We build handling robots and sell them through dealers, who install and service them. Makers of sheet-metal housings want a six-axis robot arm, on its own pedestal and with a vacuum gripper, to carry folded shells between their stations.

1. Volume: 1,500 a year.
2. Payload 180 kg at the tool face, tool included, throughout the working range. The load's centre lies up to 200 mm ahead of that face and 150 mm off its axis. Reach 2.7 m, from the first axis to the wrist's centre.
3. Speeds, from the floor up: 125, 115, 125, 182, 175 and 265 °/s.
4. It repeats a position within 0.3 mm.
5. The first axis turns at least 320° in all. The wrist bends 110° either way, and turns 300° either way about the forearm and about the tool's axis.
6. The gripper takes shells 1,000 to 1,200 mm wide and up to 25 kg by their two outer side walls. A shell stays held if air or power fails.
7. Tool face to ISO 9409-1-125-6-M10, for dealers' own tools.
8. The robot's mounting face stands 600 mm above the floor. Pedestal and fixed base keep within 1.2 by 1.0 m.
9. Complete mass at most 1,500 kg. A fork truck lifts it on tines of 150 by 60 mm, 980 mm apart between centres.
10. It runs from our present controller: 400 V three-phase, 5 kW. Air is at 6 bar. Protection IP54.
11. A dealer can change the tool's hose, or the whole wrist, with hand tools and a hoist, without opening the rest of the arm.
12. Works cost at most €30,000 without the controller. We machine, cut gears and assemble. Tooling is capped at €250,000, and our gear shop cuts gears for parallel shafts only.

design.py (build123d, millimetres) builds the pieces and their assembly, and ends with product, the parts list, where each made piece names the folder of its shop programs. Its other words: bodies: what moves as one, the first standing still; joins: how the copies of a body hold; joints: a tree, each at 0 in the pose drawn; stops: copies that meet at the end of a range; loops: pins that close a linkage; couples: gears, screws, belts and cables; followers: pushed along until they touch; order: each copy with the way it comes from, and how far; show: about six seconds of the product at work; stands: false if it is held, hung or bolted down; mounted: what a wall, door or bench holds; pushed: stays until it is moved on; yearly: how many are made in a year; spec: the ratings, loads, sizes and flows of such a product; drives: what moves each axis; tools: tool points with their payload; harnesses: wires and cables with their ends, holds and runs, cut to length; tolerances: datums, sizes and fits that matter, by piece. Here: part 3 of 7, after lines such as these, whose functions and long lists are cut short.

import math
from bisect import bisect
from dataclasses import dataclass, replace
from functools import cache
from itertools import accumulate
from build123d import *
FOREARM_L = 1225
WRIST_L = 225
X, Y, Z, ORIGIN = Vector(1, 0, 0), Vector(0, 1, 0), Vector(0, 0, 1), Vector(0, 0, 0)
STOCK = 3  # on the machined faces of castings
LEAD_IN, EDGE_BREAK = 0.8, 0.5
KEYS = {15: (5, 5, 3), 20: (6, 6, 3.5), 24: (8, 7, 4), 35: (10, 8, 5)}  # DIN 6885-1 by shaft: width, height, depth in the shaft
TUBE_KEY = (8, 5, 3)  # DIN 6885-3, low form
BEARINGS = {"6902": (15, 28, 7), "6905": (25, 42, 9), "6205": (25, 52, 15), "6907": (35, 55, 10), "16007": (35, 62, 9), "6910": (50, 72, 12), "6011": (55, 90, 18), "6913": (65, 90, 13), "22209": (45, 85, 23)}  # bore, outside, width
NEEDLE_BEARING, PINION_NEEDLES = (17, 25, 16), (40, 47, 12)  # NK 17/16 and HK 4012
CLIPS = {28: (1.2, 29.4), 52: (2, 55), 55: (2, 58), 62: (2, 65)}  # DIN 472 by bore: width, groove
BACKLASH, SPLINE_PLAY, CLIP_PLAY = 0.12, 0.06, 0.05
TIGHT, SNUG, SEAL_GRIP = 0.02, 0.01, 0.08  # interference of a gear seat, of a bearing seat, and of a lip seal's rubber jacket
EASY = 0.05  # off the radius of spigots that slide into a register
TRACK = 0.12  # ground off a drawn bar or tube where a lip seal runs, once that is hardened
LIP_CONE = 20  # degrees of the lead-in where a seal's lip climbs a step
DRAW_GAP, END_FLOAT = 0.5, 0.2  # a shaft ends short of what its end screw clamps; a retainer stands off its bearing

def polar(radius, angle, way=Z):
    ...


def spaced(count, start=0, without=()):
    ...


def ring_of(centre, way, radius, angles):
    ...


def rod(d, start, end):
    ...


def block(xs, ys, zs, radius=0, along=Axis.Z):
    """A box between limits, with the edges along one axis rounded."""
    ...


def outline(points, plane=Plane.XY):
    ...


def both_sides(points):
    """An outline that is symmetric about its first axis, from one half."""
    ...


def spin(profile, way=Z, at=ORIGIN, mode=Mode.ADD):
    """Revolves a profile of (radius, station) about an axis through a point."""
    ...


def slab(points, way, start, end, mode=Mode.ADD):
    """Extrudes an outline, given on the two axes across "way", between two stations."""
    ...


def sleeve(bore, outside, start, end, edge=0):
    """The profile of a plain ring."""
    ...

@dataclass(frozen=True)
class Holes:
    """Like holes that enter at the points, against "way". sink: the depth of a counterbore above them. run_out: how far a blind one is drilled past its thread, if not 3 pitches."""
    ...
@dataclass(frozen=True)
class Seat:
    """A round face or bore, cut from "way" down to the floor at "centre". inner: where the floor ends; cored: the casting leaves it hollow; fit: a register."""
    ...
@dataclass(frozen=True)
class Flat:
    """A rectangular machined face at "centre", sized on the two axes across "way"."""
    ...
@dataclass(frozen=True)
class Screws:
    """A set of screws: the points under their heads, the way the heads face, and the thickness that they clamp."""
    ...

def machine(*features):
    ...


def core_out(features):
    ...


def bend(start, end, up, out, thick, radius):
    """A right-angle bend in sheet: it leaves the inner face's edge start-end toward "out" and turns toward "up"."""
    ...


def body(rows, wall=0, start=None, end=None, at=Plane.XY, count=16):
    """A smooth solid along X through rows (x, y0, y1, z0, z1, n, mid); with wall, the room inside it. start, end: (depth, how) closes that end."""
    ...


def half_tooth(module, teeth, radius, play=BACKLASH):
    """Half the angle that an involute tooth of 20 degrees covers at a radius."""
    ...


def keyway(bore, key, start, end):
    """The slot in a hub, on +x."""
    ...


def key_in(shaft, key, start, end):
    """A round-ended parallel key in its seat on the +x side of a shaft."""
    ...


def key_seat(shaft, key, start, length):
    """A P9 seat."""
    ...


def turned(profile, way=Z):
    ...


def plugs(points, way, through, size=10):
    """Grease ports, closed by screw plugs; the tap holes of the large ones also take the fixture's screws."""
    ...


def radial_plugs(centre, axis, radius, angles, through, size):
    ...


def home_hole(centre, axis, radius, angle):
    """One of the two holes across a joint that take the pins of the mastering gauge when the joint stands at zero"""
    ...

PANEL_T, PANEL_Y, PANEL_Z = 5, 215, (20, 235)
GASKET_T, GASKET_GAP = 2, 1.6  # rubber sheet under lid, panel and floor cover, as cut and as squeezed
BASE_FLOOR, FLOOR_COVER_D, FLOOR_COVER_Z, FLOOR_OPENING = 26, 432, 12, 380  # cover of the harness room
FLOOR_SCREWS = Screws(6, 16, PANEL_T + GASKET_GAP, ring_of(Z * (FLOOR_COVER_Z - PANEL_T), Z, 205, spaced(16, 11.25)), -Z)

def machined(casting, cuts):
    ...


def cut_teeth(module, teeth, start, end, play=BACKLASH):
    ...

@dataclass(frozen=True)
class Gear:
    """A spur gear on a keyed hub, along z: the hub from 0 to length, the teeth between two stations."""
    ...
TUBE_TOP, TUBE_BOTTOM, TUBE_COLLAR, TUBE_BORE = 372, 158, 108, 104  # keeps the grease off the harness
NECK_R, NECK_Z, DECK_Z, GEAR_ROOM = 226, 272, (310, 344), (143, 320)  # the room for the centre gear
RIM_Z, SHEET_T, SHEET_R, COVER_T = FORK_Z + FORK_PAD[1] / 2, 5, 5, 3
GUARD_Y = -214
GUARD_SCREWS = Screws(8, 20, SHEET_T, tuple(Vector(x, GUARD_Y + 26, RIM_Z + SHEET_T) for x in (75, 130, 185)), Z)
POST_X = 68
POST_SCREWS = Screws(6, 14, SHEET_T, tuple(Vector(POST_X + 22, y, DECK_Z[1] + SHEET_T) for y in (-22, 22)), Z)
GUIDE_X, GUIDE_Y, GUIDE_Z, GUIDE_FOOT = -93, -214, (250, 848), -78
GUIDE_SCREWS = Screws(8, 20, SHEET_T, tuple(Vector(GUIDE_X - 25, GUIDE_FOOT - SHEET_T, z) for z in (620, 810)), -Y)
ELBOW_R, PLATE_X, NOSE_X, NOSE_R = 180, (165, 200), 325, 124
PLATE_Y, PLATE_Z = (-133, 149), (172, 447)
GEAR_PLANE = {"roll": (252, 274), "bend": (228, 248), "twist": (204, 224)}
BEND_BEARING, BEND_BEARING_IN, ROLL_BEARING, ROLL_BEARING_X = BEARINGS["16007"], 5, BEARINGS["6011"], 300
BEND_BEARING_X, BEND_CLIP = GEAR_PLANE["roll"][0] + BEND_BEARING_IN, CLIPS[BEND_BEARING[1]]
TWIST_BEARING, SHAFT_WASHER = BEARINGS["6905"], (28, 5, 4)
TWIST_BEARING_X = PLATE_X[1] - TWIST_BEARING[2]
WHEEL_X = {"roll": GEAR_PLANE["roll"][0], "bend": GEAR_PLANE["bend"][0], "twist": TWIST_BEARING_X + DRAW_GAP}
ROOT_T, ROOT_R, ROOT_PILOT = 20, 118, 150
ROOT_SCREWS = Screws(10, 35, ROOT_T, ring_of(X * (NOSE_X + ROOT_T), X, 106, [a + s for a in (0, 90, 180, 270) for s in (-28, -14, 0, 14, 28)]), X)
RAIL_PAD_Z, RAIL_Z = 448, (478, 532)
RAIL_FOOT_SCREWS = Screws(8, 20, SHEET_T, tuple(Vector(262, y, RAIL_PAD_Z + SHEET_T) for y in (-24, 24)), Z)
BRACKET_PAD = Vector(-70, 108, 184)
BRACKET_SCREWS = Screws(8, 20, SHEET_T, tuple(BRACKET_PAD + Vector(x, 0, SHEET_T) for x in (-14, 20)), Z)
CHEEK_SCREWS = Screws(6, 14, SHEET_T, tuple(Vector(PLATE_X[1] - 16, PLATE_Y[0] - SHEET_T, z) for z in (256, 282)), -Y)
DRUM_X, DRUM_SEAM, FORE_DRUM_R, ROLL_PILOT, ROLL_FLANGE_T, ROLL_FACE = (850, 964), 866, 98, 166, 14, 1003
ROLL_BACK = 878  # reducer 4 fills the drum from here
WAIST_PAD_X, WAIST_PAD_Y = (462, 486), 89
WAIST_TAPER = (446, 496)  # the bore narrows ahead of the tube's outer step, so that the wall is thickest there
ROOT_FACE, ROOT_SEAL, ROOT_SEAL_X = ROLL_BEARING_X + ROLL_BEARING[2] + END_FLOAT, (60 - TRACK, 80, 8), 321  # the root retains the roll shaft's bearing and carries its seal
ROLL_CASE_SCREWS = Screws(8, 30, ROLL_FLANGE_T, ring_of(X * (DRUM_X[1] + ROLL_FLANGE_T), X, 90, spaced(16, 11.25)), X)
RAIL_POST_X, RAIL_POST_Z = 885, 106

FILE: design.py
RAIL_POST_SCREWS = Screws(6, 14, SHEET_T, tuple(Vector(RAIL_POST_X, y, RAIL_POST_Z + SHEET_T) for y in (-13, 13)), Z)
DRUM_PADS = [Holes(tuple(Vector(DRUM_X[0] + 10, side * (FORE_DRUM_R + 2), z) for z in (-12, 12)), Y * side, 6, 10, thread=True, blind=True) for side in (1, -1)]  # take a user's hose clips
FOREARM_HOLES = [*DRUM_PADS, ROOT_SCREWS.clear(), ROLL_CASE_SCREWS.tapped(), RAIL_POST_SCREWS.tapped(), home_hole(X * 950, X, FORE_DRUM_R, 270)]
ROLL_PORTS = radial_plugs(X * (DRUM_X[1] + ROLL_FLANGE_T / 2), X, FORE_DRUM_R, (0, 180), FORE_DRUM_R - 75, 6)


def forearm_profile(stock=0):
    pilot, seal, shoulder = ROOT_PILOT / 2 - EASY + stock, ROOT_SEAL[1] / 2 - stock, ROOT_SEAL_X + ROOT_SEAL[2]
    return [(35 - stock, shoulder + 4), (35 - stock, shoulder - stock), (seal, shoulder - stock), (seal, ROOT_FACE - stock, -LEAD_IN), (pilot, ROOT_FACE - stock, -LEAD_IN), (pilot, NOSE_X - stock), (ROOT_R, NOSE_X - stock),
            (ROOT_R, NOSE_X + ROOT_T, 2), (95, NOSE_X + ROOT_T), (94, 356, 8), (85, 366, 12), (84, 490, 10),
            (74, 506, 20), (73, 812, 30), (90, 836, 6), (90, DRUM_X[0] - 4), (FORE_DRUM_R, DRUM_X[0], 3), (FORE_DRUM_R, DRUM_X[1] + stock), (ROLL_PILOT / 2 - stock, DRUM_X[1] + stock, -LEAD_IN),
            (ROLL_PILOT / 2 - stock, ROLL_BACK - 2), (ROLL_PILOT / 2 - STOCK - 0.5, ROLL_BACK - 2.5), (ROLL_PILOT / 2 - STOCK - 0.5, 848, 20), (63, 814, 30), (64, WAIST_TAPER[1], 40), (74, WAIST_TAPER[0], 40), (74, shoulder + 4, 12)]


def forearm(stock):
    with BuildPart() as tube:
        spin(forearm_profile(stock), X)
        spin([(FORE_DRUM_R - 1.5, DRUM_SEAM - 1), (FORE_DRUM_R + 1, DRUM_SEAM - 3.5), (FORE_DRUM_R + 1, DRUM_SEAM + 1.5)], X, mode=Mode.SUBTRACT)
        add(block((RAIL_POST_X - 18, RAIL_POST_X + 18), (-27, 27), (85, RAIL_POST_Z), 8))
        add([block(WAIST_PAD_X, (side * 78, side * WAIST_PAD_Y), (-20, 20), 6, Axis.Y) for side in (1, -1)])
        add([block((DRUM_X[0] - 1, DRUM_X[0] + 21), (side * 88, side * (FORE_DRUM_R + 2)), (-23, 23), 4, Axis.Y) for side in (1, -1)])
        if not stock:
            machine(*FOREARM_HOLES)
    return tube.part


def make_forearm(): return forearm(0)


ROLL_TUBE_END, ROLL_HOLLOW, ROLL_CARRIER = 880, 48, 152  # inside of the hollow reducer
WRIST_FACE, WRIST_FLANGE_R, WRIST_FLANGE_T = ROLL_FACE - FOREARM_L, 87, 20
WRIST_SCREWS = Screws(10, 35, WRIST_FLANGE_T, ring_of(X * (WRIST_FACE + WRIST_FLANGE_T), X, 68, spaced(12, 15)), X)
ROLL_CARRIER_THREADS = WRIST_SCREWS.tapped(16)


# Its main bearings are two tapered roller bearings 32922 (110 x 150 x 25; 125 kN, 225 static), back to back, whose lines of load meet the axis 108 apart.
# The wrist and its load tilt it by 1820 N m at rest and 3900 at the elbow's peak: 17 and 36 kN on each. Between them run two discs of 24 in a pin ring of 148
ROLL_RACES, ROLL_DISCS, ROLL_RING = ((880, 905), (957, 982)), (907, 955), 74


def roll_races(gap):
    """From the rear: the rollers' cone of each main bearing, and the pin ring between them."""
    (a, b), (c, d) = ROLL_RACES
    return [(r - gap, x) for r, x in ((71, a), (66, b), (66, ROLL_DISCS[0] + gap), (ROLL_RING, ROLL_DISCS[0] + gap), (ROLL_RING, ROLL_DISCS[1] - gap), (66, ROLL_DISCS[1] - gap), (66, c), (71, d))]


def make_roll_case():
    end, pilot = DRUM_X[1] + ROLL_FLANGE_T, ROLL_PILOT / 2 - EASY
    with BuildPart() as case:
        spin([(71, ROLL_BACK), (pilot - 0.5, ROLL_BACK, -2), (pilot - 0.5, DRUM_X[1] - 20), (pilot, DRUM_X[1] - 18), (pilot, DRUM_X[1]), (FORE_DRUM_R, DRUM_X[1]), (FORE_DRUM_R, end, -1.5), (80, end), (80, end + 8), (71, end + 8),
              *roll_races(0)[::-1]], X)
        machine(ROLL_CASE_SCREWS.clear(), *ROLL_PORTS)
    return case.part


def make_roll_carrier():
    """x from the wrist centre."""
    rim, races = DRUM_X[1] + ROLL_FLANGE_T + 9, roll_races(0.05)
    profile = [(34, ROLL_RACES[0][0]), *races, (races[-1][0], rim), (ROLL_CARRIER / 2 - EASY, rim), (ROLL_CARRIER / 2 - EASY, ROLL_FACE, -1), (25, ROLL_FACE), (25, 985), (29, 985), (29, 890), (34, 890)]
    with BuildPart() as carrier:
        spin([(r, x - FOREARM_L, *rest) for r, x, *rest in profile], X)
        machine(ROLL_CARRIER_THREADS)
    return carrier.part


def make_roll_input():
    """The reducer's hollow sun pinion; z from the elbow axis."""
    with BuildPart() as sun:
        spin([(27.5, ROLL_TUBE_END - 36, -0.5), (33.95, ROLL_TUBE_END - 36), (33.95, 889.9), (28.95, 889.9), (28.95, 984.9), (ROLL_HOLLOW / 2, 984.9), (ROLL_HOLLOW / 2, ROLL_TUBE_END + 1), (27.5, ROLL_TUBE_END + 1)])
        keyway(55, TUBE_KEY, ROLL_TUBE_END - 36, ROLL_TUBE_END)
    return sun.part


@dataclass(frozen=True)
class Spline:
    """An involute slip spline between two stations: hobbed on the shaft, broached in the socket."""
    module: float
    teeth: int
    start: float
    end: float

    @property
    def tip(self): return self.module * (self.teeth + 2)

    @property
    def neck(self): return self.module * (self.teeth - 2.75)  # for the hob to run out in

    @property
    def bore(self): return self.module * (self.teeth - 1)

    @property
    def relief(self): return self.module * (self.teeth + 3)  # for the broach's chips

    @property
    def broach(self):
        flank = [(r, math.degrees(half_tooth(self.module, self.teeth, r, 0))) for r in (self.module * (self.teeth / 2 + h) for h in (-0.6, -0.25, 0.2, 0.7, 1.2))]
        return [tuple(polar(r, a + side * h))[:2] for a in spaced(self.teeth) for side in (-1, 1) for r, h in flank[::-side]]


@dataclass(frozen=True)
class Shaft:
    """A stepped shaft along z: (diameter, up to station) from "start" on, and its keys as (diameter, key, start, length)."""
    start: float
    steps: tuple
    keys: tuple
    bore: float = 0
    rear: tuple = ()  # counterbores from the start, as (diameter, up to station)
    front: tuple = ()  # and from the far end
    necks: tuple = ()  # grooves outside, as (diameter, from, to)
    reliefs: tuple = ()  # and inside
    spline: Spline = None
    socket: Spline = None
    holes: tuple = ()
    lead_in: tuple = None  # the step that ends in a cone for a seal's lip: its index, and the cone's small diameter

    @property
    def profile(self):
        def stepped(start, steps):
            stations = [start, *(end for _, end in steps)]
            return [(d / 2, z) for (d, _), a, b in zip(steps, stations, stations[1:]) for z in (a, b)]

        def inside(start, steps):
            chain = stepped(start, steps)
            return [(*chain[0], -0.5), *chain[1:], (self.bore / 2, steps[-1][1])] if steps else [(self.bore / 2, start)]

        outer = stepped(self.start, self.steps)
        if self.lead_in:
            k, small = self.lead_in
            (d, z), foot = self.steps[k], outer[2 * k + 2]
            cone = [(d / 2, z - (d - small) / 2 / math.tan(math.radians(LIP_CONE))), (small / 2, z)]
            outer[2 * k + 1:2 * k + 2] = [p for p in cone if p != foot]
        outer[0], outer[-1] = (*outer[0], -LEAD_IN), (*outer[-1], -LEAD_IN)
        return [*inside(self.start, self.rear)[::-1], *outer, *inside(self.steps[-1][1], self.front)]

    def part(self):
        with BuildPart() as shaft:
            spin(self.profile)
            for d, start, end in self.necks:
                spin(sleeve(d, 2 * d, start, end), mode=Mode.SUBTRACT)
            for d, start, end in self.reliefs:
                add(rod(d, Z * start, Z * end), mode=Mode.SUBTRACT)
            if self.spline:
                cut_teeth(self.spline.module, self.spline.teeth, self.spline.start, self.spline.end, SPLINE_PLAY)
            if self.socket:
                slab(self.socket.broach, Z, self.socket.start, self.socket.end, Mode.SUBTRACT)
            add([key_seat(*key) for key in self.keys], mode=Mode.SUBTRACT)
            machine(*self.holes)
        return shaft.part


# The three concentric shafts; z from the elbow axis. Keys carry the torque, and the gears are pressed on at the bench
# The inner two part from the wrist's own stub shafts at slip splines, which take up length and heat and let the wrist come off by its flange screws alone.
# The twist shaft spans 770 between its bearing and its spline: it would whirl at 4100 rpm, and turns at up to 2800.
BIG_MITRE, SMALL_MITRE = (2.5, 28, 11, 29, 52, 50, 35 - TIGHT), (2, 22, 9, 15, 33, 28, 15)  # module, teeth, face, front and back from the apex, hub, bore
# Lip seals between the shafts, and between them and the housings, keep the grease in the elbow's gearbox and in the wrist; the forearm is dry
BEND_SEAL, TWIST_SEAL, NECK_SEAL, STUB_SEAL, TRACK_L = (38 - TRACK, 48, 6), (20 - TRACK, 28, 6), (45, 55, 7), (NEEDLE_BEARING[0], 23, 3), 14
# In the wrist's neck a ring holds the two bearings and their spacer, clear of reducer 4; the shim under it is picked to leave 0.05 to 0.15 of float
NECK_BEARING, NECK_BEARINGS, NECK_SHIM = BEARINGS["6907"], (WRIST_FACE + 13, -118), (45, 54.9, 1)
NECK_CLIP = CLIPS[NECK_BEARING[1]]
NECK_CLIP_X = NECK_BEARINGS[0] - NECK_SHIM[2] - NECK_CLIP[0] - CLIP_PLAY
BEND_SPLINE, TWIST_SPLINE, RUN_OUT = Spline(1.5, 22, 957, 975), Spline(0.8, 16, 958, 970), 12
STUB_BEARING_X, STUB_END, STUB_CLIP = 988, FOREARM_L - SMALL_MITRE[4] - 1, BEARINGS["6902"][1]
NEEDLE_X, ROLL_SHAFT_X = STUB_END - 1 - NEEDLE_BEARING[2], BEND_BEARING_X + BEND_BEARING[2] + 2
ROLL_SHAFT = Shaft(ROLL_SHAFT_X, ((55 + SNUG, ROLL_BEARING_X + ROLL_BEARING[2]), (ROOT_SEAL[0], ROLL_BEARING_X + ROLL_BEARING[2] + TRACK_L), (60, ROLL_TUBE_END - 36), (54.97, ROLL_TUBE_END)),
                   ((55, TUBE_KEY, ROLL_BEARING_X - 22, 20), (55, TUBE_KEY, ROLL_TUBE_END - 28, 20)), bore=42, rear=((BEND_SEAL[1], ROLL_SHAFT_X + BEND_SEAL[2]),), lead_in=(2, 57))
BEND_SHAFT = Shaft(WHEEL_X["bend"], ((35 + SNUG, ROLL_SHAFT_X - 2), (BEND_SEAL[0], ROLL_SHAFT_X - 2 + TRACK_L), (38, BEND_SPLINE.start - RUN_OUT - 4), (BEND_SPLINE.tip, BEND_SPLINE.end)),
                   ((35, TUBE_KEY, WHEEL_X["bend"] + 9, 18),), bore=22, rear=((TWIST_SEAL[1], WHEEL_X["bend"] + TWIST_SEAL[2]),),
                   necks=((BEND_SPLINE.neck, BEND_SPLINE.start - RUN_OUT - 4, BEND_SPLINE.start),), spline=BEND_SPLINE, lead_in=(2, BEND_SPLINE.tip))
BEND_STUB = Shaft(BEND_SPLINE.start, ((NECK_SEAL[0], FOREARM_L + NECK_CLIP_X), (41, FOREARM_L + NECK_BEARINGS[0]), (35 + SNUG, STUB_END)), ((35, TUBE_KEY, FOREARM_L - BIG_MITRE[4] + 1, 14),), bore=22,
                  rear=((BEND_SPLINE.bore, BEND_SPLINE.end + 7), (STUB_CLIP - SNUG, STUB_BEARING_X + BEARINGS["6902"][2])), front=((NEEDLE_BEARING[1] - TIGHT, NEEDLE_X), (STUB_SEAL[1], NEEDLE_X - STUB_SEAL[2] - 1)),
                  reliefs=((BEND_SPLINE.relief, BEND_SPLINE.end, BEND_SPLINE.end + 6), (CLIPS[STUB_CLIP][1], STUB_BEARING_X - CLIPS[STUB_CLIP][0] - 2 * CLIP_PLAY, STUB_BEARING_X)), socket=BEND_SPLINE)
TWIST_SCREW = Screws(5, 16, SHAFT_WASHER[2] + 2 * DRAW_GAP, (Z * (TWIST_BEARING_X - SHAFT_WASHER[2]),), -Z, "ISO10642")
TWIST_SHAFT = Shaft(WHEEL_X["twist"] + DRAW_GAP, ((15 + TIGHT, GEAR_PLANE["twist"][1]), (TWIST_SEAL[0], GEAR_PLANE["twist"][1] + TRACK_L), (20, TWIST_SPLINE.end)), ((15, KEYS[15], GEAR_PLANE["twist"][1] - 22, 20),),
                    front=((TWIST_SPLINE.bore, TWIST_SPLINE.start - 6),), reliefs=((TWIST_SPLINE.relief, TWIST_SPLINE.start - 6, TWIST_SPLINE.start),), socket=TWIST_SPLINE, holes=(TWIST_SCREW.tapped(),))
# The needle bearing runs on the hardened stub: 750 N of its 11,800 at rated torque
TWIST_STUB = Shaft(TWIST_SPLINE.start, ((TWIST_SPLINE.tip, TWIST_SPLINE.end + RUN_OUT), (15 + SNUG, STUB_BEARING_X + BEARINGS["6902"][2]), (19, NEEDLE_X - 7), (NEEDLE_BEARING[0], STUB_END), (15 + TIGHT, FOREARM_L - SMALL_MITRE[3])),
                   ((15, KEYS[15], FOREARM_L - SMALL_MITRE[4] + 1, 14),), necks=((TWIST_SPLINE.neck, TWIST_SPLINE.end, TWIST_SPLINE.end + RUN_OUT),), spline=TWIST_SPLINE)
# The two short shafts of axis 6; z from the apex of their mitre gear. Each goes in with its mitre gear and bearings on it: 1600 N of 14,800 at rated torque
# Their spur gears are 0.02 tight, and go on warm, drawn home by the end thread: the fit alone carries 115 N m, against 29 at peak torque
CROSS_BEARING, CROSS_BEARINGS, CROSS_GEAR_AT = BEARINGS["6205"], (44, 71), 97
CROSS_GEAR = Gear(2.5, 42, (0, 16), 16, 28, 20, KEYS[20])
CROSS_SCREW = Screws(5, 16, SHAFT_WASHER[2] + DRAW_GAP, (Z * (CROSS_GEAR_AT + CROSS_GEAR.length + SHAFT_WASHER[2]),), Z, "ISO10642")
CROSS_SHAFT = Shaft(SMALL_MITRE[3], ((15 + TIGHT, SMALL_MITRE[4] + 1), (25 + SNUG, CROSS_BEARINGS[0] + CROSS_BEARING[2]), (35, CROSS_BEARINGS[1]), (25 + SNUG, CROSS_GEAR_AT), (CROSS_GEAR.bore + TIGHT, CROSS_GEAR_AT + CROSS_GEAR.length - DRAW_GAP)),
                    ((15, KEYS[15], SMALL_MITRE[3] + 3, 14), (CROSS_GEAR.bore, CROSS_GEAR.key, CROSS_GEAR_AT + 0.5, 14)), holes=(CROSS_SCREW.tapped(),))
CROSS_SPACER_PROFILE = sleeve(46, CROSS_BEARING[1] - 0.2, 0, CROSS_BEARINGS[1] - CROSS_BEARINGS[0] - CROSS_BEARING[2], 0.3)
# A sleeve and shims take the thrust of the bevel gears into their bearings; the shims are picked to set each mesh
GEAR_SPACER_X, GEAR_SHIM, BEND_SHIM = NECK_BEARINGS[1] + NECK_BEARING[2], (15.1, 21, 1), (35.1, 45, 1)
GEAR_SPACER_PROFILE = sleeve(35.2, 40, 0, -BIG_MITRE[4] - BEND_SHIM[2] - GEAR_SPACER_X, 0.3)
SPACER_L = NECK_BEARINGS[1] - NECK_BEARINGS[0] - NECK_BEARING[2]
INNER_SPACER_PROFILE, OUTER_SPACER_PROFILE = sleeve(35.2, 40, 0, SPACER_L, 0.3), sleeve(49, 54.8, 0, SPACER_L, 0.3)


def make_roll_shaft(): return ROLL_SHAFT.part()
def make_bend_shaft(): return BEND_SHAFT.part()
def make_twist_shaft(): return TWIST_SHAFT.part()
def make_bend_stub(): return BEND_STUB.part()
def make_twist_stub(): return TWIST_STUB.part()
def make_cross_spacer(): return turned(CROSS_SPACER_PROFILE)
def make_cross_shaft(): return CROSS_SHAFT.part()
def make_cross_gear(): return CROSS_GEAR.part()
def make_inner_spacer(): return turned(INNER_SPACER_PROFILE)
def make_gear_spacer(): return turned(GEAR_SPACER_PROFILE)
def make_outer_spacer(): return turned(OUTER_SPACER_PROFILE)
def make_needle_bearing(bore, outside, width): return turned(sleeve(bore + 0.03, outside, 0, width, 0.3))


def mitre_gear(module, teeth, face, front, back, hub, bore, key):
    """A hardened stock mitre gear, its apex at the origin, a tooth on +x."""
    pitch_r, lean = module * teeth / 2, math.sqrt(0.5)
    toe, virtual = 1 - face * lean / pitch_r, teeth / lean

    def on_cone(height, side=0, scale=1):
        r = pitch_r / lean + height
        return Vector(pitch_r + height * lean, side * r * half_tooth(module, virtual, r), pitch_r - height * lean) * scale

    heights = [h * module for h in (-1.5, -0.5, 0.3, 1)]
    tooth = Solid.make_loft([Wire.make_polygon([on_cone(h, 1, s) for h in heights] + [on_cone(h, -1, s) for h in reversed(heights)]) for s in (toe + 0.01, 0.99)], ruled=True)
    root, heel = on_cone(-1.25 * module, 0, toe), on_cone(-1.25 * module)
    with BuildPart() as gear:
        spin([(bore / 2, front), (root.X - 1, front), (root.X, root.Z), (heel.X, heel.Z), (heel.X - 2, heel.Z + 2), (hub / 2, heel.Z + 2), (hub / 2, back), (bore / 2, back, -0.5)])
        add([Rot(0, 0, a) * tooth for a in spaced(teeth)])
        keyway(bore, key, front - 2, back)
    return gear.part


def make_bend_mitre(): return mitre_gear(*BIG_MITRE, TUBE_KEY)
def make_twist_mitre(): return mitre_gear(*SMALL_MITRE, KEYS[15])


# ================================================================ wrist (origin at its centre, axis 5 on y)
def clamp_at(foot, up, along):
    return Plane(foot, x_dir=up, z_dir=along).location


SADDLE_RISE, SADDLE_FOOT, SADDLE_T = 15, 20, 5
SADDLE_SCREWS = Screws(5, 12, SADDLE_T, tuple(Vector(SADDLE_T, y, 0) for y in (-SADDLE_FOOT, SADDLE_FOOT)), X)
# The tool's hose is clamped on an ear of the wrist's flange and on a pad of the gear case, so that each free stretch of it crosses one axis only
NECK_CLAMP, NECK_EAR_T = clamp_at((-187, -64, -68), polar(1, 245, X), polar(1, 155, X)), 13
FORK_CLAMP = clamp_at((136, -101, -81), -Z, Y)
HEAD_R, HEAD_Y, BEND_FLANGE_R, BEND_FLANGE_Y, BEND_PILOT, SPIGOT_END = 69, -64, 114, (38, 56), 120, -92
NECK_ROWS = [(WRIST_FACE + 12, -54, 54, -54, 54, 2.2), (-180, -50, 50, -45, 45, 3.2), (-125, -48, 48, -42, 42, 4), (-70, -54, 48, -43, 43, 4), (-20, -58, 46, -43, 43, 4)]
BEND_CASE_SCREWS = Screws(8, 20, 10, ring_of(Y * (BEND_FLANGE_Y[1] - 10), Y, 103, spaced(16, 0, (7, 8, 9))), -Y)
BEND_CASE_THREADS = BEND_CASE_SCREWS.tapped(14)
SUPPORT_Y, SUPPORT, SUPPORT_FLOAT = -76, BEARINGS["6913"], 1.5  # the fork's second bearing; reducer 5 alone locates the fork along its axis
FORK_SEAL = (70, SUPPORT[1], 7)  # outside that bearing, it shuts the spur gears' room
FORK_SEAL_Y = SUPPORT_Y + SUPPORT_FLOAT + FORK_SEAL[2]
HEAD_CAP, HEAD_CAP_X, MITRE_WAY = (52, 7), 58, 48  # closes the bore through which the mitre gears are pressed on


@dataclass(frozen=True)
class Groove:
    """A circlip's groove in a bore, from "centre" toward "way"."""
    centre: Vector
    way: Vector
    d: float
    width: float
    bore: float

    def solids(self):
        return [rod(self.d, self.centre, self.centre + self.way * self.width)]


def cross_shaft_seat(x, mouth):
    _, bore, width = CROSS_BEARING
    return [Seat(Vector(x, -CROSS_BEARINGS[0], 0), -Y, bore - SNUG, -mouth - CROSS_BEARINGS[0], MITRE_WAY, cored=True, fit=True), Seat(Vector(x, -34, 0), -Y, MITRE_WAY, CROSS_BEARINGS[0] - 34, MITRE_WAY, cored=True),
            Groove(Vector(x, -CROSS_BEARINGS[1] - width, 0), -Y, CLIPS[bore][1], CLIPS[bore][0] + 3 * CLIP_PLAY, bore)]


WRIST_PORTS = [plugs([side * HEAD_R * Z], side * Z, 20) for side in (1, -1)]  # of the bevel gears' room
WRIST_BASE_CUTS = {
    "rear": [Seat(X * (WRIST_FACE - 5), -X, 2 * WRIST_FLANGE_R + 4, STOCK, ROLL_CARRIER - 2 * STOCK), Seat(X * WRIST_FACE, -X, ROLL_CARRIER, 5, 48, cored=True, fit=True),
             Seat(X * GEAR_SPACER_X, -X, NECK_BEARING[1] + SNUG, GEAR_SPACER_X - WRIST_FACE, 47, cored=True, fit=True),
             Groove(X * (NECK_BEARINGS[0] - NECK_SHIM[2]), -X, NECK_CLIP[1], NECK_CLIP[0] + 3 * CLIP_PLAY, NECK_BEARING[1]), replace(WRIST_SCREWS.clear(), points=tuple(p - X * WRIST_FLANGE_T for p in WRIST_SCREWS.points), way=-X)],
    "top": [Seat(Y * BEND_FLANGE_Y[1], Y, 2 * BEND_FLANGE_R + 4, STOCK, BEND_PILOT - 2 * STOCK), Seat(Y * (BEND_FLANGE_Y[1] - 4), Y, BEND_PILOT, 4, 88, cored=True, fit=True)],
    "under": [Seat(Y * SPIGOT_END, -Y, FORK_SEAL[0] + 10, STOCK, 40), Seat(Y * (HEAD_Y - 1), -Y, 110, HEAD_Y - 1 - SPIGOT_END, FORK_SEAL[0], boss=True, fit=True),
              Seat(Y * SUPPORT_Y, -Y, 110, SUPPORT_Y - SPIGOT_END, SUPPORT[0] + SNUG, boss=True, fit=True), *cross_shaft_seat(0, SPIGOT_END), BEND_CASE_SCREWS.clear(sink=8)],
    "front": [Seat(X * HEAD_CAP_X, X, HEAD_CAP[0], HEAD_R + 2 - HEAD_CAP_X, MITRE_WAY, cored=True, fit=True), Seat(X * 42, X, MITRE_WAY, HEAD_CAP_X - 42, MITRE_WAY, cored=True)],
    "jig": [*WRIST_PORTS, SADDLE_SCREWS.moved(NECK_CLAMP).tapped(), home_hole(X * (WRIST_FACE + 8), X, WRIST_FLANGE_R, 270), home_hole(Y * 47, Y, BEND_FLANGE_R, 101.25)],
}


@cache
def wrist_base_casting():
    pad = block((-166, -108), (-40, 28), (-48, 48))
    with BuildPart() as wrist:
        add(body(NECK_ROWS, count=10))
        spin([(0, WRIST_FACE - 5 - STOCK), (WRIST_FLANGE_R, WRIST_FACE - 5 - STOCK), (WRIST_FLANGE_R, WRIST_FACE + WRIST_FLANGE_T, 3), (0, WRIST_FACE + WRIST_FLANGE_T)], X)
        spin([(0, SPIGOT_END - STOCK), (FORK_SEAL[0] / 2 + STOCK, SPIGOT_END - STOCK), (FORK_SEAL[0] / 2 + STOCK, HEAD_Y, 3), (HEAD_R, HEAD_Y, 12), (HEAD_R, BEND_FLANGE_Y[0], 3), (BEND_FLANGE_R, BEND_FLANGE_Y[0], 3),
              (BEND_FLANGE_R, BEND_FLANGE_Y[1] + STOCK), (0, BEND_FLANGE_Y[1] + STOCK)], Y)
        add(pad.fillet(6, pad.edges()))
        rib = Solid.extrude(outline([(WRIST_FACE + 15, 40), (-174, 40), (WRIST_FACE + 15, WRIST_FLANGE_R - 2)], Plane.XZ.offset(-4)), -Y * 8)
        add([Rot(a, 0, 0) * rib for a in spaced(4)])
        add([Rot(a, 0, 0) * block((WRIST_FACE, WRIST_FACE + WRIST_FLANGE_T - 2), (WRIST_FLANGE_R - 10, WRIST_FLANGE_R + 8), (-30, 30), 4, Axis.X) for a in spaced(2)])
        add(NECK_CLAMP * block((-NECK_EAR_T, 0), (-SADDLE_FOOT - 11, SADDLE_FOOT + 11), (-11, 11), 6, Axis.X))
        add(rod(64, X * 40, X * 80) & rod(2 * HEAD_R + 4, -Y * 40, Y * 40))
        spin([(0, -41), (52, -41, 10), (52, 30, 10), (44, 40), (44, 70), (0, 70)], Y, mode=Mode.SUBTRACT)
        spin([(0, 0), (39.5, 0), (39.5, -44, 3), (28, -55), (23.5, -55), (23.5, -130), (0, -130)], X, mode=Mode.SUBTRACT)
        core_out([f for cuts in WRIST_BASE_CUTS.values() for f in cuts])
    return wrist.part


def make_wrist_base(): return machined(wrist_base_casting(), WRIST_BASE_CUTS)


def make_head_cap():
    r, width = HEAD_CAP[0] / 2, HEAD_CAP[1]
    return turned([(0, width), (r, width, 0.5), (r, 0, -0.5), (r - 2, 0), (r - 2, width - 2), (0, width - 2)])


CAP_R, CAP_Y, BEND_CARRIER, BEND_CARRIER_Y = 117, (73, 137), 160, 110  # the reducer under the cap
BEND_CARRIER_SCREWS = Screws(10, 35, 16, ring_of(Y * (BEND_CARRIER_Y + 16), Y, 62, spaced(12, 15)), Y)
CAP_COVER_R = 104
CAP_COVER_SCREWS = Screws(4, 10, COVER_T, ring_of(Y * (CAP_Y[1] + COVER_T), Y, 92, spaced(3, 60)), Y)
TOWER_X, TOWER_R, TOWER_BORE = CROSS_GEAR.module * CROSS_GEAR.teeth, 33, 52
NOSE_BACK, TWIST_FLOOR, TWIST_FACE, TWIST_R, TWIST_PILOT, TWIST_FLANGE_T, TWIST_OUT = 141, 153, 186, 89, 140, 15, 203  # the reducer behind the flange
TWIST_CASE_SCREWS = Screws(8, 20, 6, ring_of(X * (TWIST_FACE + 6), X, 79.5, spaced(12)), X)
TWIST_PORTS = radial_plugs(X * (TWIST_FACE + TWIST_FLANGE_T / 2), X, TWIST_R, (45, 225), TWIST_R - 60, 6)
PAD_Y, PAD_HALF, CASE_Y, EAR_T = -91, 68, (-95, -119), 20
GEAR_CASE_SCREWS = Screws(10, 25, 12, tuple(Vector(x, PAD_Y - 12, side * z) for x, z in ((156, 57), (176, 53)) for side in (1, -1)), -Y)
# The nose keeps its height back to the cap and the gear case; its flanks draw in, and pass the neck at the ends of the bend
NOSE_ROWS = [(104, -86, 104, -44, 44, 3), (122, -87, 99, -65, 65, 2.6), (140, -88, 93, -81, 81, 2.25), (157, -TWIST_R, 90, -87.5, 87.5, 2.05), *((x, -TWIST_R, TWIST_R, -TWIST_R, TWIST_R, 2) for x in (173, TWIST_FACE + STOCK))]
BRIDGE_ROWS = [(60, 60, 124, -88, 88, 3.5), (95, 44, 114, -72, 72, 3.2), (125, 36, 103, -62, 62, 2.8), (160, 36, 84, -42, 42, 2.4)]
FORK_FIXTURE = Holes(ring_of(Y * CAP_Y[1], Y, 91, spaced(3)), Y, 8, CAP_Y[1] - BEND_CARRIER_Y + 4)  # for the fixture, under the cover and outside the reducer's seal
FORK_HOUSING_CUTS = {
    "under": [Seat(Y * BEND_CARRIER_Y, -Y, BEND_CARRIER, 4, 84, cored=True, fit=True), Flat(Vector(164, PAD_Y, 0), -Y, (60, 146)), GEAR_CASE_SCREWS.tapped()],
    "top": [Seat(Y * CAP_Y[1], Y, 2 * CAP_R + 2, STOCK, 90), BEND_CARRIER_SCREWS.clear(sink=CAP_Y[1] - BEND_CARRIER_Y - 16), CAP_COVER_SCREWS.tapped(), FORK_FIXTURE],
    "front": [Seat(X * TWIST_FACE, X, 2 * TWIST_R + 52, STOCK, TWIST_PILOT - 2 * STOCK), Seat(X * TWIST_FLOOR, X, TWIST_PILOT, TWIST_FACE - TWIST_FLOOR, 44, cored=True, fit=True),
              Seat(X * NOSE_BACK, X, TOWER_BORE + 2, TWIST_FLOOR - NOSE_BACK, TOWER_BORE + 2, cored=True), TWIST_CASE_SCREWS.tapped()],
    "jig": [home_hole(Y * 88, Y, CAP_R, 101.25), home_hole(X * 174, X, TWIST_R, 105)],
}


@cache
def wrist_fork_casting():
    with BuildPart() as fork:
        spin([(0, CAP_Y[0]), (CAP_R, CAP_Y[0]), (CAP_R - 1, CAP_Y[1] - 6, 8), (CAP_COVER_R + 2, CAP_Y[1] + STOCK), (0, CAP_Y[1] + STOCK)], Y)
        add(body(NOSE_ROWS, count=10))
        add(body(BRIDGE_ROWS, count=8))
        add(block((NOSE_BACK + 2, TWIST_FACE + STOCK), (PAD_Y - STOCK, -40), (-PAD_HALF, PAD_HALF), 6, Axis.Y))
        spin([(0, -100), (BEND_FLANGE_R + 4, -100), (BEND_FLANGE_R + 4, CAP_Y[0]), (101, CAP_Y[0]), (100, BEND_CARRIER_Y - 4, 3), (42, BEND_CARRIER_Y - 4), (42, 160), (0, 160)], Y, mode=Mode.SUBTRACT)
        # room for the gear case's tower and the step at its foot
        slab(both_sides([(90, TOWER_R + 3), (NOSE_BACK, TOWER_R + 3, 4)]), Y, -100, TOWER_R + 4, Mode.SUBTRACT)
        add(block((90, NOSE_BACK), (-100, PAD_Y + 12), (-TWIST_R, TWIST_R)), mode=Mode.SUBTRACT)
        core_out([f for cuts in FORK_HOUSING_CUTS.values() for f in cuts])
    return fork.part


def make_wrist_fork(): return machined(wrist_fork_casting(), FORK_HOUSING_CUTS)


def make_cap_cover():
    with BuildPart() as cover:
        spin(sleeve(0, 2 * CAP_COVER_R, CAP_Y[1], CAP_Y[1] + COVER_T), Y)
        machine(CAP_COVER_SCREWS.clear())
    return cover.part


def make_bend_case():
    y = BEND_FLANGE_Y[1]
    with BuildPart() as case:
        spin([(46, y - 3.5), (BEND_PILOT / 2 - EASY, y - 3.5, -0.5), (BEND_PILOT / 2 - EASY, y), (BEND_FLANGE_R - 2, y), (BEND_FLANGE_R - 2, y + 14, -1), (96, y + 14), (96, 103, -2), (82, 103), (82, 92), (77, 92), (77, 74), (82, 74), (82, y + 4), (46, y + 4)], Y)
        machine(BEND_CASE_THREADS)
    return case.part


def make_bend_carrier():
    y = BEND_FLANGE_Y[1]
    with BuildPart() as carrier:
        spin([(21, y + 5), (81.95, y + 5), (81.95, 73.9), (76.5, 73.9), (76.5, 92.1), (81.95, 92.1), (81.95, 102), (BEND_CARRIER / 2 - EASY, 102), (BEND_CARRIER / 2 - EASY, BEND_CARRIER_Y, -LEAD_IN), (0, BEND_CARRIER_Y), (0, 100), (21, 100)], Y)
        machine(BEND_CARRIER_SCREWS.tapped())
    return carrier.part


BEND_INPUT_KEY = (35, TUBE_KEY, BIG_MITRE[3] + 4, 18)  # it goes in after the shim


def make_bend_input():
    """z from the wrist centre."""
    with BuildPart() as sun:
        spin([(0, BIG_MITRE[3] + 1), ((35 + SNUG) / 2, BIG_MITRE[3] + 1, -LEAD_IN), ((35 + SNUG) / 2, BIG_MITRE[4] + BEND_SHIM[2]), (20.95, BIG_MITRE[4] + BEND_SHIM[2]), (20.95, 99.9), (0, 99.9)])
        add(key_seat(*BEND_INPUT_KEY), mode=Mode.SUBTRACT)
    return sun.part


GEAR_CASE_OUTLINE = both_sides([(-112, 42, 14), (-56, 92, 14), (62, 92, 14), (127, 72, 14), (179, 20, 14)])
GEAR_COVER_T = 5
GEAR_COVER_SCREWS = Screws(6, 16, GEAR_COVER_T, tuple(Vector(x, CASE_Y[1] - GEAR_COVER_T, side * z) for x, z in ((-98, 36), (-50, 80), (58, 80), (120, 64), (170, 15)) for side in (1, -1)), -Y)
GEAR_PORTS = [plugs([(0, sum(CASE_Y) / 2, side * 92)], Z * side, 24) for side in (1, -1)]  # of the spur gears' room
TOWER_PORTS = radial_plugs(X * TOWER_X, Y, TOWER_R, (90, 270), TOWER_R - 22, 6)  # of the last mitre pair
GEAR_WELL = CROSS_GEAR.module * (CROSS_GEAR.teeth + 2) + 8  # the wall and the floor round each spur gear are milled

GEAR_CASE_CUTS = {
    "outer": [Flat(Vector(38, CASE_Y[1], 0), -Y, (312, 196), inner=(200, 90)),
              *(Seat(Vector(x, CASE_Y[0], 0), -Y, GEAR_WELL, CASE_Y[0] - CASE_Y[1], hole, cored=True) for x, hole in ((0, 80), (TOWER_X, CROSS_BEARING[1] - 2 * STOCK))),
              *cross_shaft_seat(TOWER_X, CASE_Y[0]), GEAR_COVER_SCREWS.tapped(), GEAR_CASE_SCREWS.clear(sink=EAR_T - GEAR_CASE_SCREWS.grip)],
    "inner": [Seat(Y * FORK_SEAL_Y, Y, 124, STOCK, SUPPORT[1] - 2 * STOCK),
              Seat(Y * (SUPPORT_Y - SUPPORT[2] - SUPPORT_FLOAT), Y, SUPPORT[1] - SNUG, SUPPORT[2] + 2 * SUPPORT_FLOAT + FORK_SEAL[2], 80, cored=True, fit=True), Flat(Vector(168, PAD_Y, 0), Y, (54, 280), radius=26)],
    "front": [Seat(X * (TOWER_X + 12), X, TOWER_BORE, TOWER_R + 1 - 12, TOWER_BORE, cored=True, fit=True)],
    "jig": [*GEAR_PORTS, *TOWER_PORTS, SADDLE_SCREWS.moved(FORK_CLAMP).tapped()],
}


@cache
def gear_case_casting():
    with BuildPart() as case:
        slab(GEAR_CASE_OUTLINE, Y, CASE_Y[1] - STOCK, PAD_Y + STOCK)
        slab(both_sides([(TOWER_X, PAD_HALF), (TWIST_FACE, PAD_HALF, 14)]), Y, PAD_Y - EAR_T, PAD_Y + STOCK)
        add(FORK_CLAMP * block((-20, 0), (-SADDLE_FOOT - 7, SADDLE_FOOT + 7), (-EAR_T / 2, EAR_T / 2), 4))
        slab(both_sides([(-104, 38, 14), (-52, 85, 14), (60, 85, 14), (NOSE_BACK - 4, 60, 8)]), Y, PAD_Y, PAD_Y + 9)
        spin([(0, PAD_Y), (66, PAD_Y), (57, FORK_SEAL_Y + STOCK, 3), (0, FORK_SEAL_Y + STOCK)], Y)
        spin([(0, PAD_Y), (TOWER_R, PAD_Y), (TOWER_R, TOWER_R + 1, 16), (0, TOWER_R + 1)], Y, X * TOWER_X)
        add(rod(2 * TOWER_R - 2, X * TOWER_X, X * (TOWER_X + TOWER_R + 1)))
        slab(both_sides([(-84, 30, 14), (-42, 68, 14), (62, 68, 30), (TOWER_X + 22, 52, 30), (TOWER_X + 54, 22, 20)]), Y, CASE_Y[1] - 10, CASE_Y[0] - STOCK, Mode.SUBTRACT)
        spin([(0, -36), (26, -36, 2), (26, 26, 10), (0, 26)], Y, X * TOWER_X, Mode.SUBTRACT)
        add(rod(80, Y * CASE_Y[1], Y * (HEAD_Y + 4)), mode=Mode.SUBTRACT)
        core_out([f for cuts in GEAR_CASE_CUTS.values() for f in cuts])
    return case.part


def make_gear_case(): return machined(gear_case_casting(), GEAR_CASE_CUTS)


def make_gear_cover():
    with BuildPart() as cover:
        slab(both_sides([(-110, 41, 13), (-55, 90, 13), (62, 90, 13), (126.5, 71, 13), (178, 19.5, 13)]), Y, CASE_Y[1] - GEAR_COVER_T, CASE_Y[1])
        machine(GEAR_COVER_SCREWS.clear())
    return cover.part


def make_twist_case():
    end, rear = TWIST_FACE + TWIST_FLANGE_T, TOWER_X + 27
    with BuildPart() as case:
        spin([(20, rear), (TOWER_BORE / 2 - EASY, rear, -1), (TOWER_BORE / 2 - EASY, TWIST_FLOOR + 0.5), (TWIST_PILOT / 2 - EASY, TWIST_FLOOR + 0.5, -1), (TWIST_PILOT / 2 - EASY, TWIST_FACE),
              (TWIST_R, TWIST_FACE), (TWIST_R, end, -1), (60, end), (60, 188), (56, 188), (56, 170), (60, 170), (60, TWIST_FLOOR + 5), (20, TWIST_FLOOR + 5)], X)
        machine(TWIST_CASE_SCREWS.clear(sink=TWIST_FLANGE_T - 6), *TWIST_PORTS)
    return case.part


# ISO 9409-1-125-6-M10; z from the reducer's carrier
FLANGE_R, FLANGE_T, FLANGE_BORE, FLANGE_PCD = 80, WRIST_L - TWIST_OUT, (80, 8), 125  # the face under the tool
ON_FLANGE = Plane(-X * FLANGE_T, x_dir=-Z, z_dir=X).location
FLANGE_SCREWS = Screws(8, 25, FLANGE_T - 9, ring_of(Z * (FLANGE_T - 9), Z, 49, spaced(12, 15)), Z)
ADAPTER_T = 20
TOOL_SCREWS = Screws(10, 35, ADAPTER_T, ring_of(Z * (FLANGE_T + ADAPTER_T), Z, FLANGE_PCD / 2, spaced(6, 30)), Z)
TOOL_PIN = Holes((polar(FLANGE_PCD / 2, 0) + Z * FLANGE_T,), Z, 10, 12, blind=True, reamed=True)
FLANGE_HOLES = [FLANGE_SCREWS.clear(sink=9), TOOL_SCREWS.tapped(FLANGE_T), TOOL_PIN, *(home_hole(Z * FLANGE_T / 2, Z, FLANGE_R, a) for a in spaced(4, 15))]
FLANGE_PROFILE = [(20, 0, -LEAD_IN), (FLANGE_R, 0, -1), (FLANGE_R, FLANGE_T, -1.5), (FLANGE_BORE[0] / 2, FLANGE_T, -LEAD_IN), (FLANGE_BORE[0] / 2, FLANGE_T - FLANGE_BORE[1]), (20, FLANGE_T - FLANGE_BORE[1])]


def make_tool_flange():
    with BuildPart() as flange:
        spin(FLANGE_PROFILE)
        machine(*FLANGE_HOLES)
    return flange.part


def make_twist_carrier():
    """In the tool flange's frame."""
    profile = [(11, TWIST_FLOOR + 6), (59.95, TWIST_FLOOR + 6), (59.95, 169.9), (55.5, 169.9), (55.5, 188.1), (59.95, 188.1), (59.95, TWIST_OUT), (20 - EASY / 2, TWIST_OUT),
               (20 - EASY / 2, TWIST_OUT + 6, -LEAD_IN), (0, TWIST_OUT + 6), (0, 196), (11, 196)]
    with BuildPart() as carrier:
        spin([(r, x - TWIST_OUT, *rest) for r, x, *rest in profile])
        machine(FLANGE_SCREWS.tapped())
    return carrier.part


def make_twist_input():
    """z from the apex of its mitre gear."""
    with BuildPart() as sun:
        spin([(0, SMALL_MITRE[3]), ((15 + TIGHT) / 2, SMALL_MITRE[3], -LEAD_IN), ((15 + TIGHT) / 2, SMALL_MITRE[4]), (10.95, SMALL_MITRE[4]), (10.95, 195.9 - TOWER_X), (0, 195.9 - TOWER_X)])
        add(key_in(15, KEYS[15], SMALL_MITRE[3] + 3, SMALL_MITRE[4] - 1))
    return sun.part


# ================================================================ cable guides and clamps
BUNDLE_D, SLEEVE_D, CONDUIT_D = 25, 39, 23  # all wires in the base; the grey sleeve on the arm; the tool's conduit
CLAMP_RISE, CLAMP_STACK, CLAMP_FOOT, CLAMP_T = 28, 62, 36, 7
POST_RISE, POST_Z = POST_X - SHEET_T, 450  # this clamp holds the harness on axis 1 itself
CLAMP_SCREWS = Screws(5, 12, CLAMP_T, tuple(Vector(CLAMP_T, y, 0) for y in (-CLAMP_FOOT, CLAMP_FOOT)), X)


def clamp(bores, width, screws):
    """A saddle clamp: its foot on x = 0, and along z a bore at each (height, diameter)."""
    foot = screws.points[1].Y + screws.size + 1
    with BuildPart() as saddle:
        add(block((0, screws.grip), (-foot, foot), (-width / 2, width / 2)))
        for rise, d in bores:
            slab(both_sides([(0, d / 2 + 3), (rise + d / 2 + 3, d / 2 + 3, d / 2 + 3)]), Z, -width / 2, width / 2)
        add([rod(d, (rise, 0, -width), (rise, 0, width)) for rise, d in bores], mode=Mode.SUBTRACT)
        machine(screws.clear())
    return saddle.part


def make_bundle_clamp(): return clamp([(CLAMP_RISE, BUNDLE_D)], 30, CLAMP_SCREWS)
def make_axis_clamp(): return clamp([(POST_RISE, BUNDLE_D)], 30, CLAMP_SCREWS)
def make_twin_clamp(): return clamp([(CLAMP_RISE, SLEEVE_D), (CLAMP_STACK, CONDUIT_D)], 40, CLAMP_SCREWS)
def make_conduit_clamp(): return clamp([(SADDLE_RISE, CONDUIT_D)], 20, SADDLE_SCREWS)


def clamp_holes(*places):
    return [CLAMP_SCREWS.moved(place).tapped(SHEET_T) for place in places]


BEND_OUT = SHEET_R + SHEET_T
CHEEK_Y, BRACKET_X = PLATE_Y[0], -112
BASE_CLAMP = clamp_at((-50, -135, FLOOR_COVER_Z), Z, X)
POST_CLAMP = clamp_at((POST_RISE, 0, POST_Z), -X, Z)
GUARD_CLAMP = clamp_at((105, GUARD_Y - SHEET_T, 450), -Y, polar(1, 15, Y))
GUIDE_CLAMPS = [clamp_at((x, GUIDE_Y - SHEET_T, z), -Y, Z) for x, z in ((-22, 342), (-4, 796))]
ELBOW_CLAMP = clamp_at((-60, CHEEK_Y - SHEET_T, 120), -Y, polar(1, 112, Y))
REAR_CLAMP = clamp_at((BRACKET_X - SHEET_T, 45, 223), -X, Y)
FLOOR_VENT = plugs([(-150, 60, FLOOR_COVER_Z - PANEL_T)], -Z, PANEL_T, 8)  # the sealed base breathes through a membrane here
FLOOR_COVER_HOLES = [*clamp_holes(BASE_CLAMP), FLOOR_VENT]
POST_HOLES, GUARD_HOLES, GUIDE_HOLES, BRACKET_HOLES = clamp_holes(POST_CLAMP), clamp_holes(GUARD_CLAMP), clamp_holes(*GUIDE_CLAMPS), [*clamp_holes(ELBOW_CLAMP), SADDLE_SCREWS.moved(REAR_CLAMP).tapped(SHEET_T)]


def make_floor_cover():
    with BuildPart() as cover:
        spin(sleeve(0, FLOOR_COVER_D, FLOOR_COVER_Z - PANEL_T, FLOOR_COVER_Z))
        machine(FLOOR_SCREWS.clear(), *FLOOR_COVER_HOLES)
    return cover.part


def make_floor_gasket():
    with BuildPart() as gasket:
        spin(sleeve(FLOOR_OPENING, FLOOR_COVER_D, FLOOR_COVER_Z, FLOOR_COVER_Z + GASKET_T))
        machine(replace(FLOOR_SCREWS, grip=PANEL_T + GASKET_T).clear())
    return gasket.part


def make_vent():
    with BuildPart() as vent:
        spin([(2, 0), (FLOOR_VENT.d / 2, 0), (FLOOR_VENT.d / 2, -8, -0.6), (2, -8)])
        with BuildSketch():
            RegularPolygon(6.5, 6, major_radius=False)
        extrude(amount=6)
    return vent.part


def make_cable_boot():
    """It closes the guide tube round the harness, and its band squeezes it 0.4 onto the collar; both turn with the turret here, so nothing rubs"""
    collar, neck, low, high = TUBE_COLLAR / 2 - 0.4, BUNDLE_D / 2, TUBE_TOP - 8, POST_Z - 17
    return turned([(collar, low), (collar + 4, low), (collar + 4, TUBE_TOP + 2, 3), (neck + 4, high - 16, 3), (neck + 4, high), (neck, high), (neck, high - 17, 3), (collar, TUBE_TOP)])


def make_harness_post():
    floor, half = DECK_Z[1], 50
    with BuildPart() as post:
        slab([(-half, floor + BEND_OUT), (half, floor + BEND_OUT), (half, POST_Z + 22, 8), (-half, POST_Z + 22, 8)], X, POST_X - SHEET_T, POST_X)
        bend((POST_X, -half, floor + BEND_OUT), (POST_X, half, floor + BEND_OUT), X, -Z, SHEET_T, SHEET_R)
        slab([(POST_X + SHEET_R, -half), (POST_X + 36, -half, 8), (POST_X + 36, half, 8), (POST_X + SHEET_R, half)], Z, floor, floor + SHEET_T)
        machine(POST_SCREWS.clear(), *POST_HOLES)
    return post.part


def make_cable_guard():
    x0, x1, low = 50, 212, RIM_Z + BEND_OUT
    with BuildPart() as guard:
        slab([(x0, low), (x1, low), (x1 + 8, low + 8), (300, low + 8, 12), (300, 532, 20), (170, 556, 60), (16, 648, 6), (2, 648, 6), (2, low + 8, 12), (x0 - 8, low + 8)], Y, GUARD_Y - SHEET_T, GUARD_Y)
        bend((x0, GUARD_Y, low), (x1, GUARD_Y, low), Y, -Z, SHEET_T, SHEET_R)
        slab([(x0, GUARD_Y + SHEET_R), (x1, GUARD_Y + SHEET_R), (x1, GUARD_Y + 40, 8), (x0, GUARD_Y + 40, 8)], Z, RIM_Z, RIM_Z + SHEET_T)
        machine(GUARD_SCREWS.clear(), *GUARD_HOLES)
    return guard.part


def make_harness_guide():
    (low, high), web, rear, heel = GUIDE_Z, 590, GUIDE_X + SHEET_R, GUIDE_X - SHEET_T
    with BuildPart() as guide:
        slab([(rear, high), (rear, web), (-70, web - 50, 20), (-70, low, 12), (44, low, 12), (44, high, 12)], Y, GUIDE_Y - SHEET_T, GUIDE_Y)
        bend((rear, GUIDE_Y, web), (rear, GUIDE_Y, high), Y, -X, SHEET_T, SHEET_R)
        add(block((heel, GUIDE_X), (GUIDE_Y + SHEET_R, GUIDE_FOOT - BEND_OUT), (web, high)))
        bend((heel, GUIDE_FOOT - BEND_OUT, web), (heel, GUIDE_FOOT - BEND_OUT, high), -X, Y, SHEET_T, SHEET_R)
        slab([(heel - SHEET_R, web), (heel - SHEET_R, high), (heel - 33, high, 8), (heel - 33, web, 8)], Y, GUIDE_FOOT - SHEET_T, GUIDE_FOOT)
        machine(GUIDE_SCREWS.clear(), *GUIDE_HOLES)
    return guide.part


def make_elbow_bracket():
    """It stands on the housing behind the motors, and a tongue holds its cheek to the motor plate."""
    rear, low, high, top, notch = BRACKET_X + SHEET_R, BRACKET_PAD.Z + BEND_OUT, 252, 408, 10
    y0, y1 = BRACKET_PAD.Y - 20, BRACKET_PAD.Y + 20
    tip, under, over = PLATE_X[1] - 4, CHEEK_SCREWS.points[0].Z - 11, CHEEK_SCREWS.points[1].Z + 11
    with BuildPart() as bracket:
        slab([(rear, low), (rear, high), (rear + notch, high + notch), (rear + notch, top, 8), (52, top, 8), (46, over, 10), (tip, over, 8), (tip, under, 8), (42, under, 6), (40, 222, 10), (-4, 210, 12), (-2, 96, 10),
              (-98, 54, 10), (rear - 8, 98, 10), (rear + notch, low - notch)], Y, CHEEK_Y - SHEET_T, CHEEK_Y)
        for x0, x1 in ((-78, -20), (-6, 28)):
            slab([(x0, 285, 6), (x1, 285, 6), (x1, 368, 6), (x0, 368, 6)], Y, CHEEK_Y - SHEET_T, CHEEK_Y, Mode.SUBTRACT)
        bend((rear, CHEEK_Y, low), (rear, CHEEK_Y, high), Y, -X, SHEET_T, SHEET_R)
        slab([(CHEEK_Y + SHEET_R, low), (y0 - 2 * notch, low), (y0 - notch, low + notch), (y0, low), (y1, low), (y1, high, 10), (CHEEK_Y + SHEET_R, high)], X, BRACKET_X - SHEET_T, BRACKET_X)
        bend((BRACKET_X, y0, low), (BRACKET_X, y1, low), X, -Z, SHEET_T, SHEET_R)
        slab([(rear, y0), (BRACKET_PAD.X + 34, y0, 8), (BRACKET_PAD.X + 34, y1, 8), (rear, y1)], Z, BRACKET_PAD.Z, BRACKET_PAD.Z + SHEET_T)
        machine(BRACKET_SCREWS.clear(), CHEEK_SCREWS.clear(), *BRACKET_HOLES)
    return bracket.part


# ---------------------------------------------------------------- hose rail, in the elbow's frame
RAIL_X, RAIL_HALF, RAIL_T = (205, 896), 32, 2
STAY_REACH = 23  # from a stay's web to its screws
STAY_X = (RAIL_FOOT_SCREWS.points[0].X + STAY_REACH, RAIL_POST_X - STAY_REACH)
RAIL_CLAMPS = [clamp_at((x, 0, RAIL_Z[0] + RAIL_T), Z, X) for x in (STAY_X[0] + STAY_REACH, STAY_X[1] - STAY_REACH)]
RAIL_HOLES = [replace(SADDLE_SCREWS.moved(place * Pos(-SADDLE_T, 0, 0)), grip=RAIL_T) for place in RAIL_CLAMPS]
STAY_HOLES = [screws.tapped(SHEET_T) for screws in RAIL_HOLES]
HOOD_L = 34
COUPLING_X, COUPLING_H = (560, 586), 38  # here the tool's own leads, which wear first, plug into the arm's
COUPLING_SCREWS = Screws(5, 12, RAIL_T, tuple(Vector(sum(COUPLING_X) / 2, y, RAIL_Z[0]) for y in (-16, 16)), -Z)
COUPLING_PORTS = {name: Vector(0, y, RAIL_Z[0] + RAIL_T + 22) for name, y in (("signal", -12), ("air", 14))}


def make_hose_rail():
    (x0, x1), (low, high), flat = RAIL_X, RAIL_Z, RAIL_HALF - 2 * RAIL_T
    with BuildPart() as rail:
        add(block(RAIL_X, (-flat, flat), (low, low + RAIL_T)))
        for side in (1, -1):
            bend((x0, side * flat, low + RAIL_T), (x1, side * flat, low + RAIL_T), Z, Y * side, RAIL_T, RAIL_T)
            slab([(x0, low + 2 * RAIL_T), (x1, low + 2 * RAIL_T), (x1, high, 4), (x0, high, 4)], Y, *sorted((side * RAIL_HALF, side * (RAIL_HALF - RAIL_T))))
        add([block((x0 + 16 + 24 * k, x0 + 21 + 24 * k), (-40, 40), (low + 28 - h, low + 28 + h), 2, Axis.Y) for k, h in enumerate((16, 14, 8))], mode=Mode.SUBTRACT)
        add([rod(6, (x, -40, low + 28), (x, 40, low + 28)) for x in (x0 + 92, x0 + 320, x1 - 40)], mode=Mode.SUBTRACT)
        machine(COUPLING_SCREWS.clear(), *(screws.clear() for screws in RAIL_HOLES))
    return rail.part


def make_rail_hood():
    """It boxes in the rail's front end."""
    (x0, x1), top, flat = (RAIL_X[1] - HOOD_L, RAIL_X[1]), RAIL_Z[1] + RAIL_T, RAIL_HALF - RAIL_T
    with BuildPart() as hood:
        add(block((x0, x1), (-flat, flat), (top, top + RAIL_T)))
        for side in (1, -1):
            bend((x0, side * flat, top), (x1, side * flat, top), -Z, Y * side, RAIL_T, RAIL_T)
            add(block((x0, x1), (side * RAIL_HALF, side * (RAIL_HALF + RAIL_T)), (RAIL_Z[0] + 2 * RAIL_T, RAIL_Z[1])))
    return hood.part
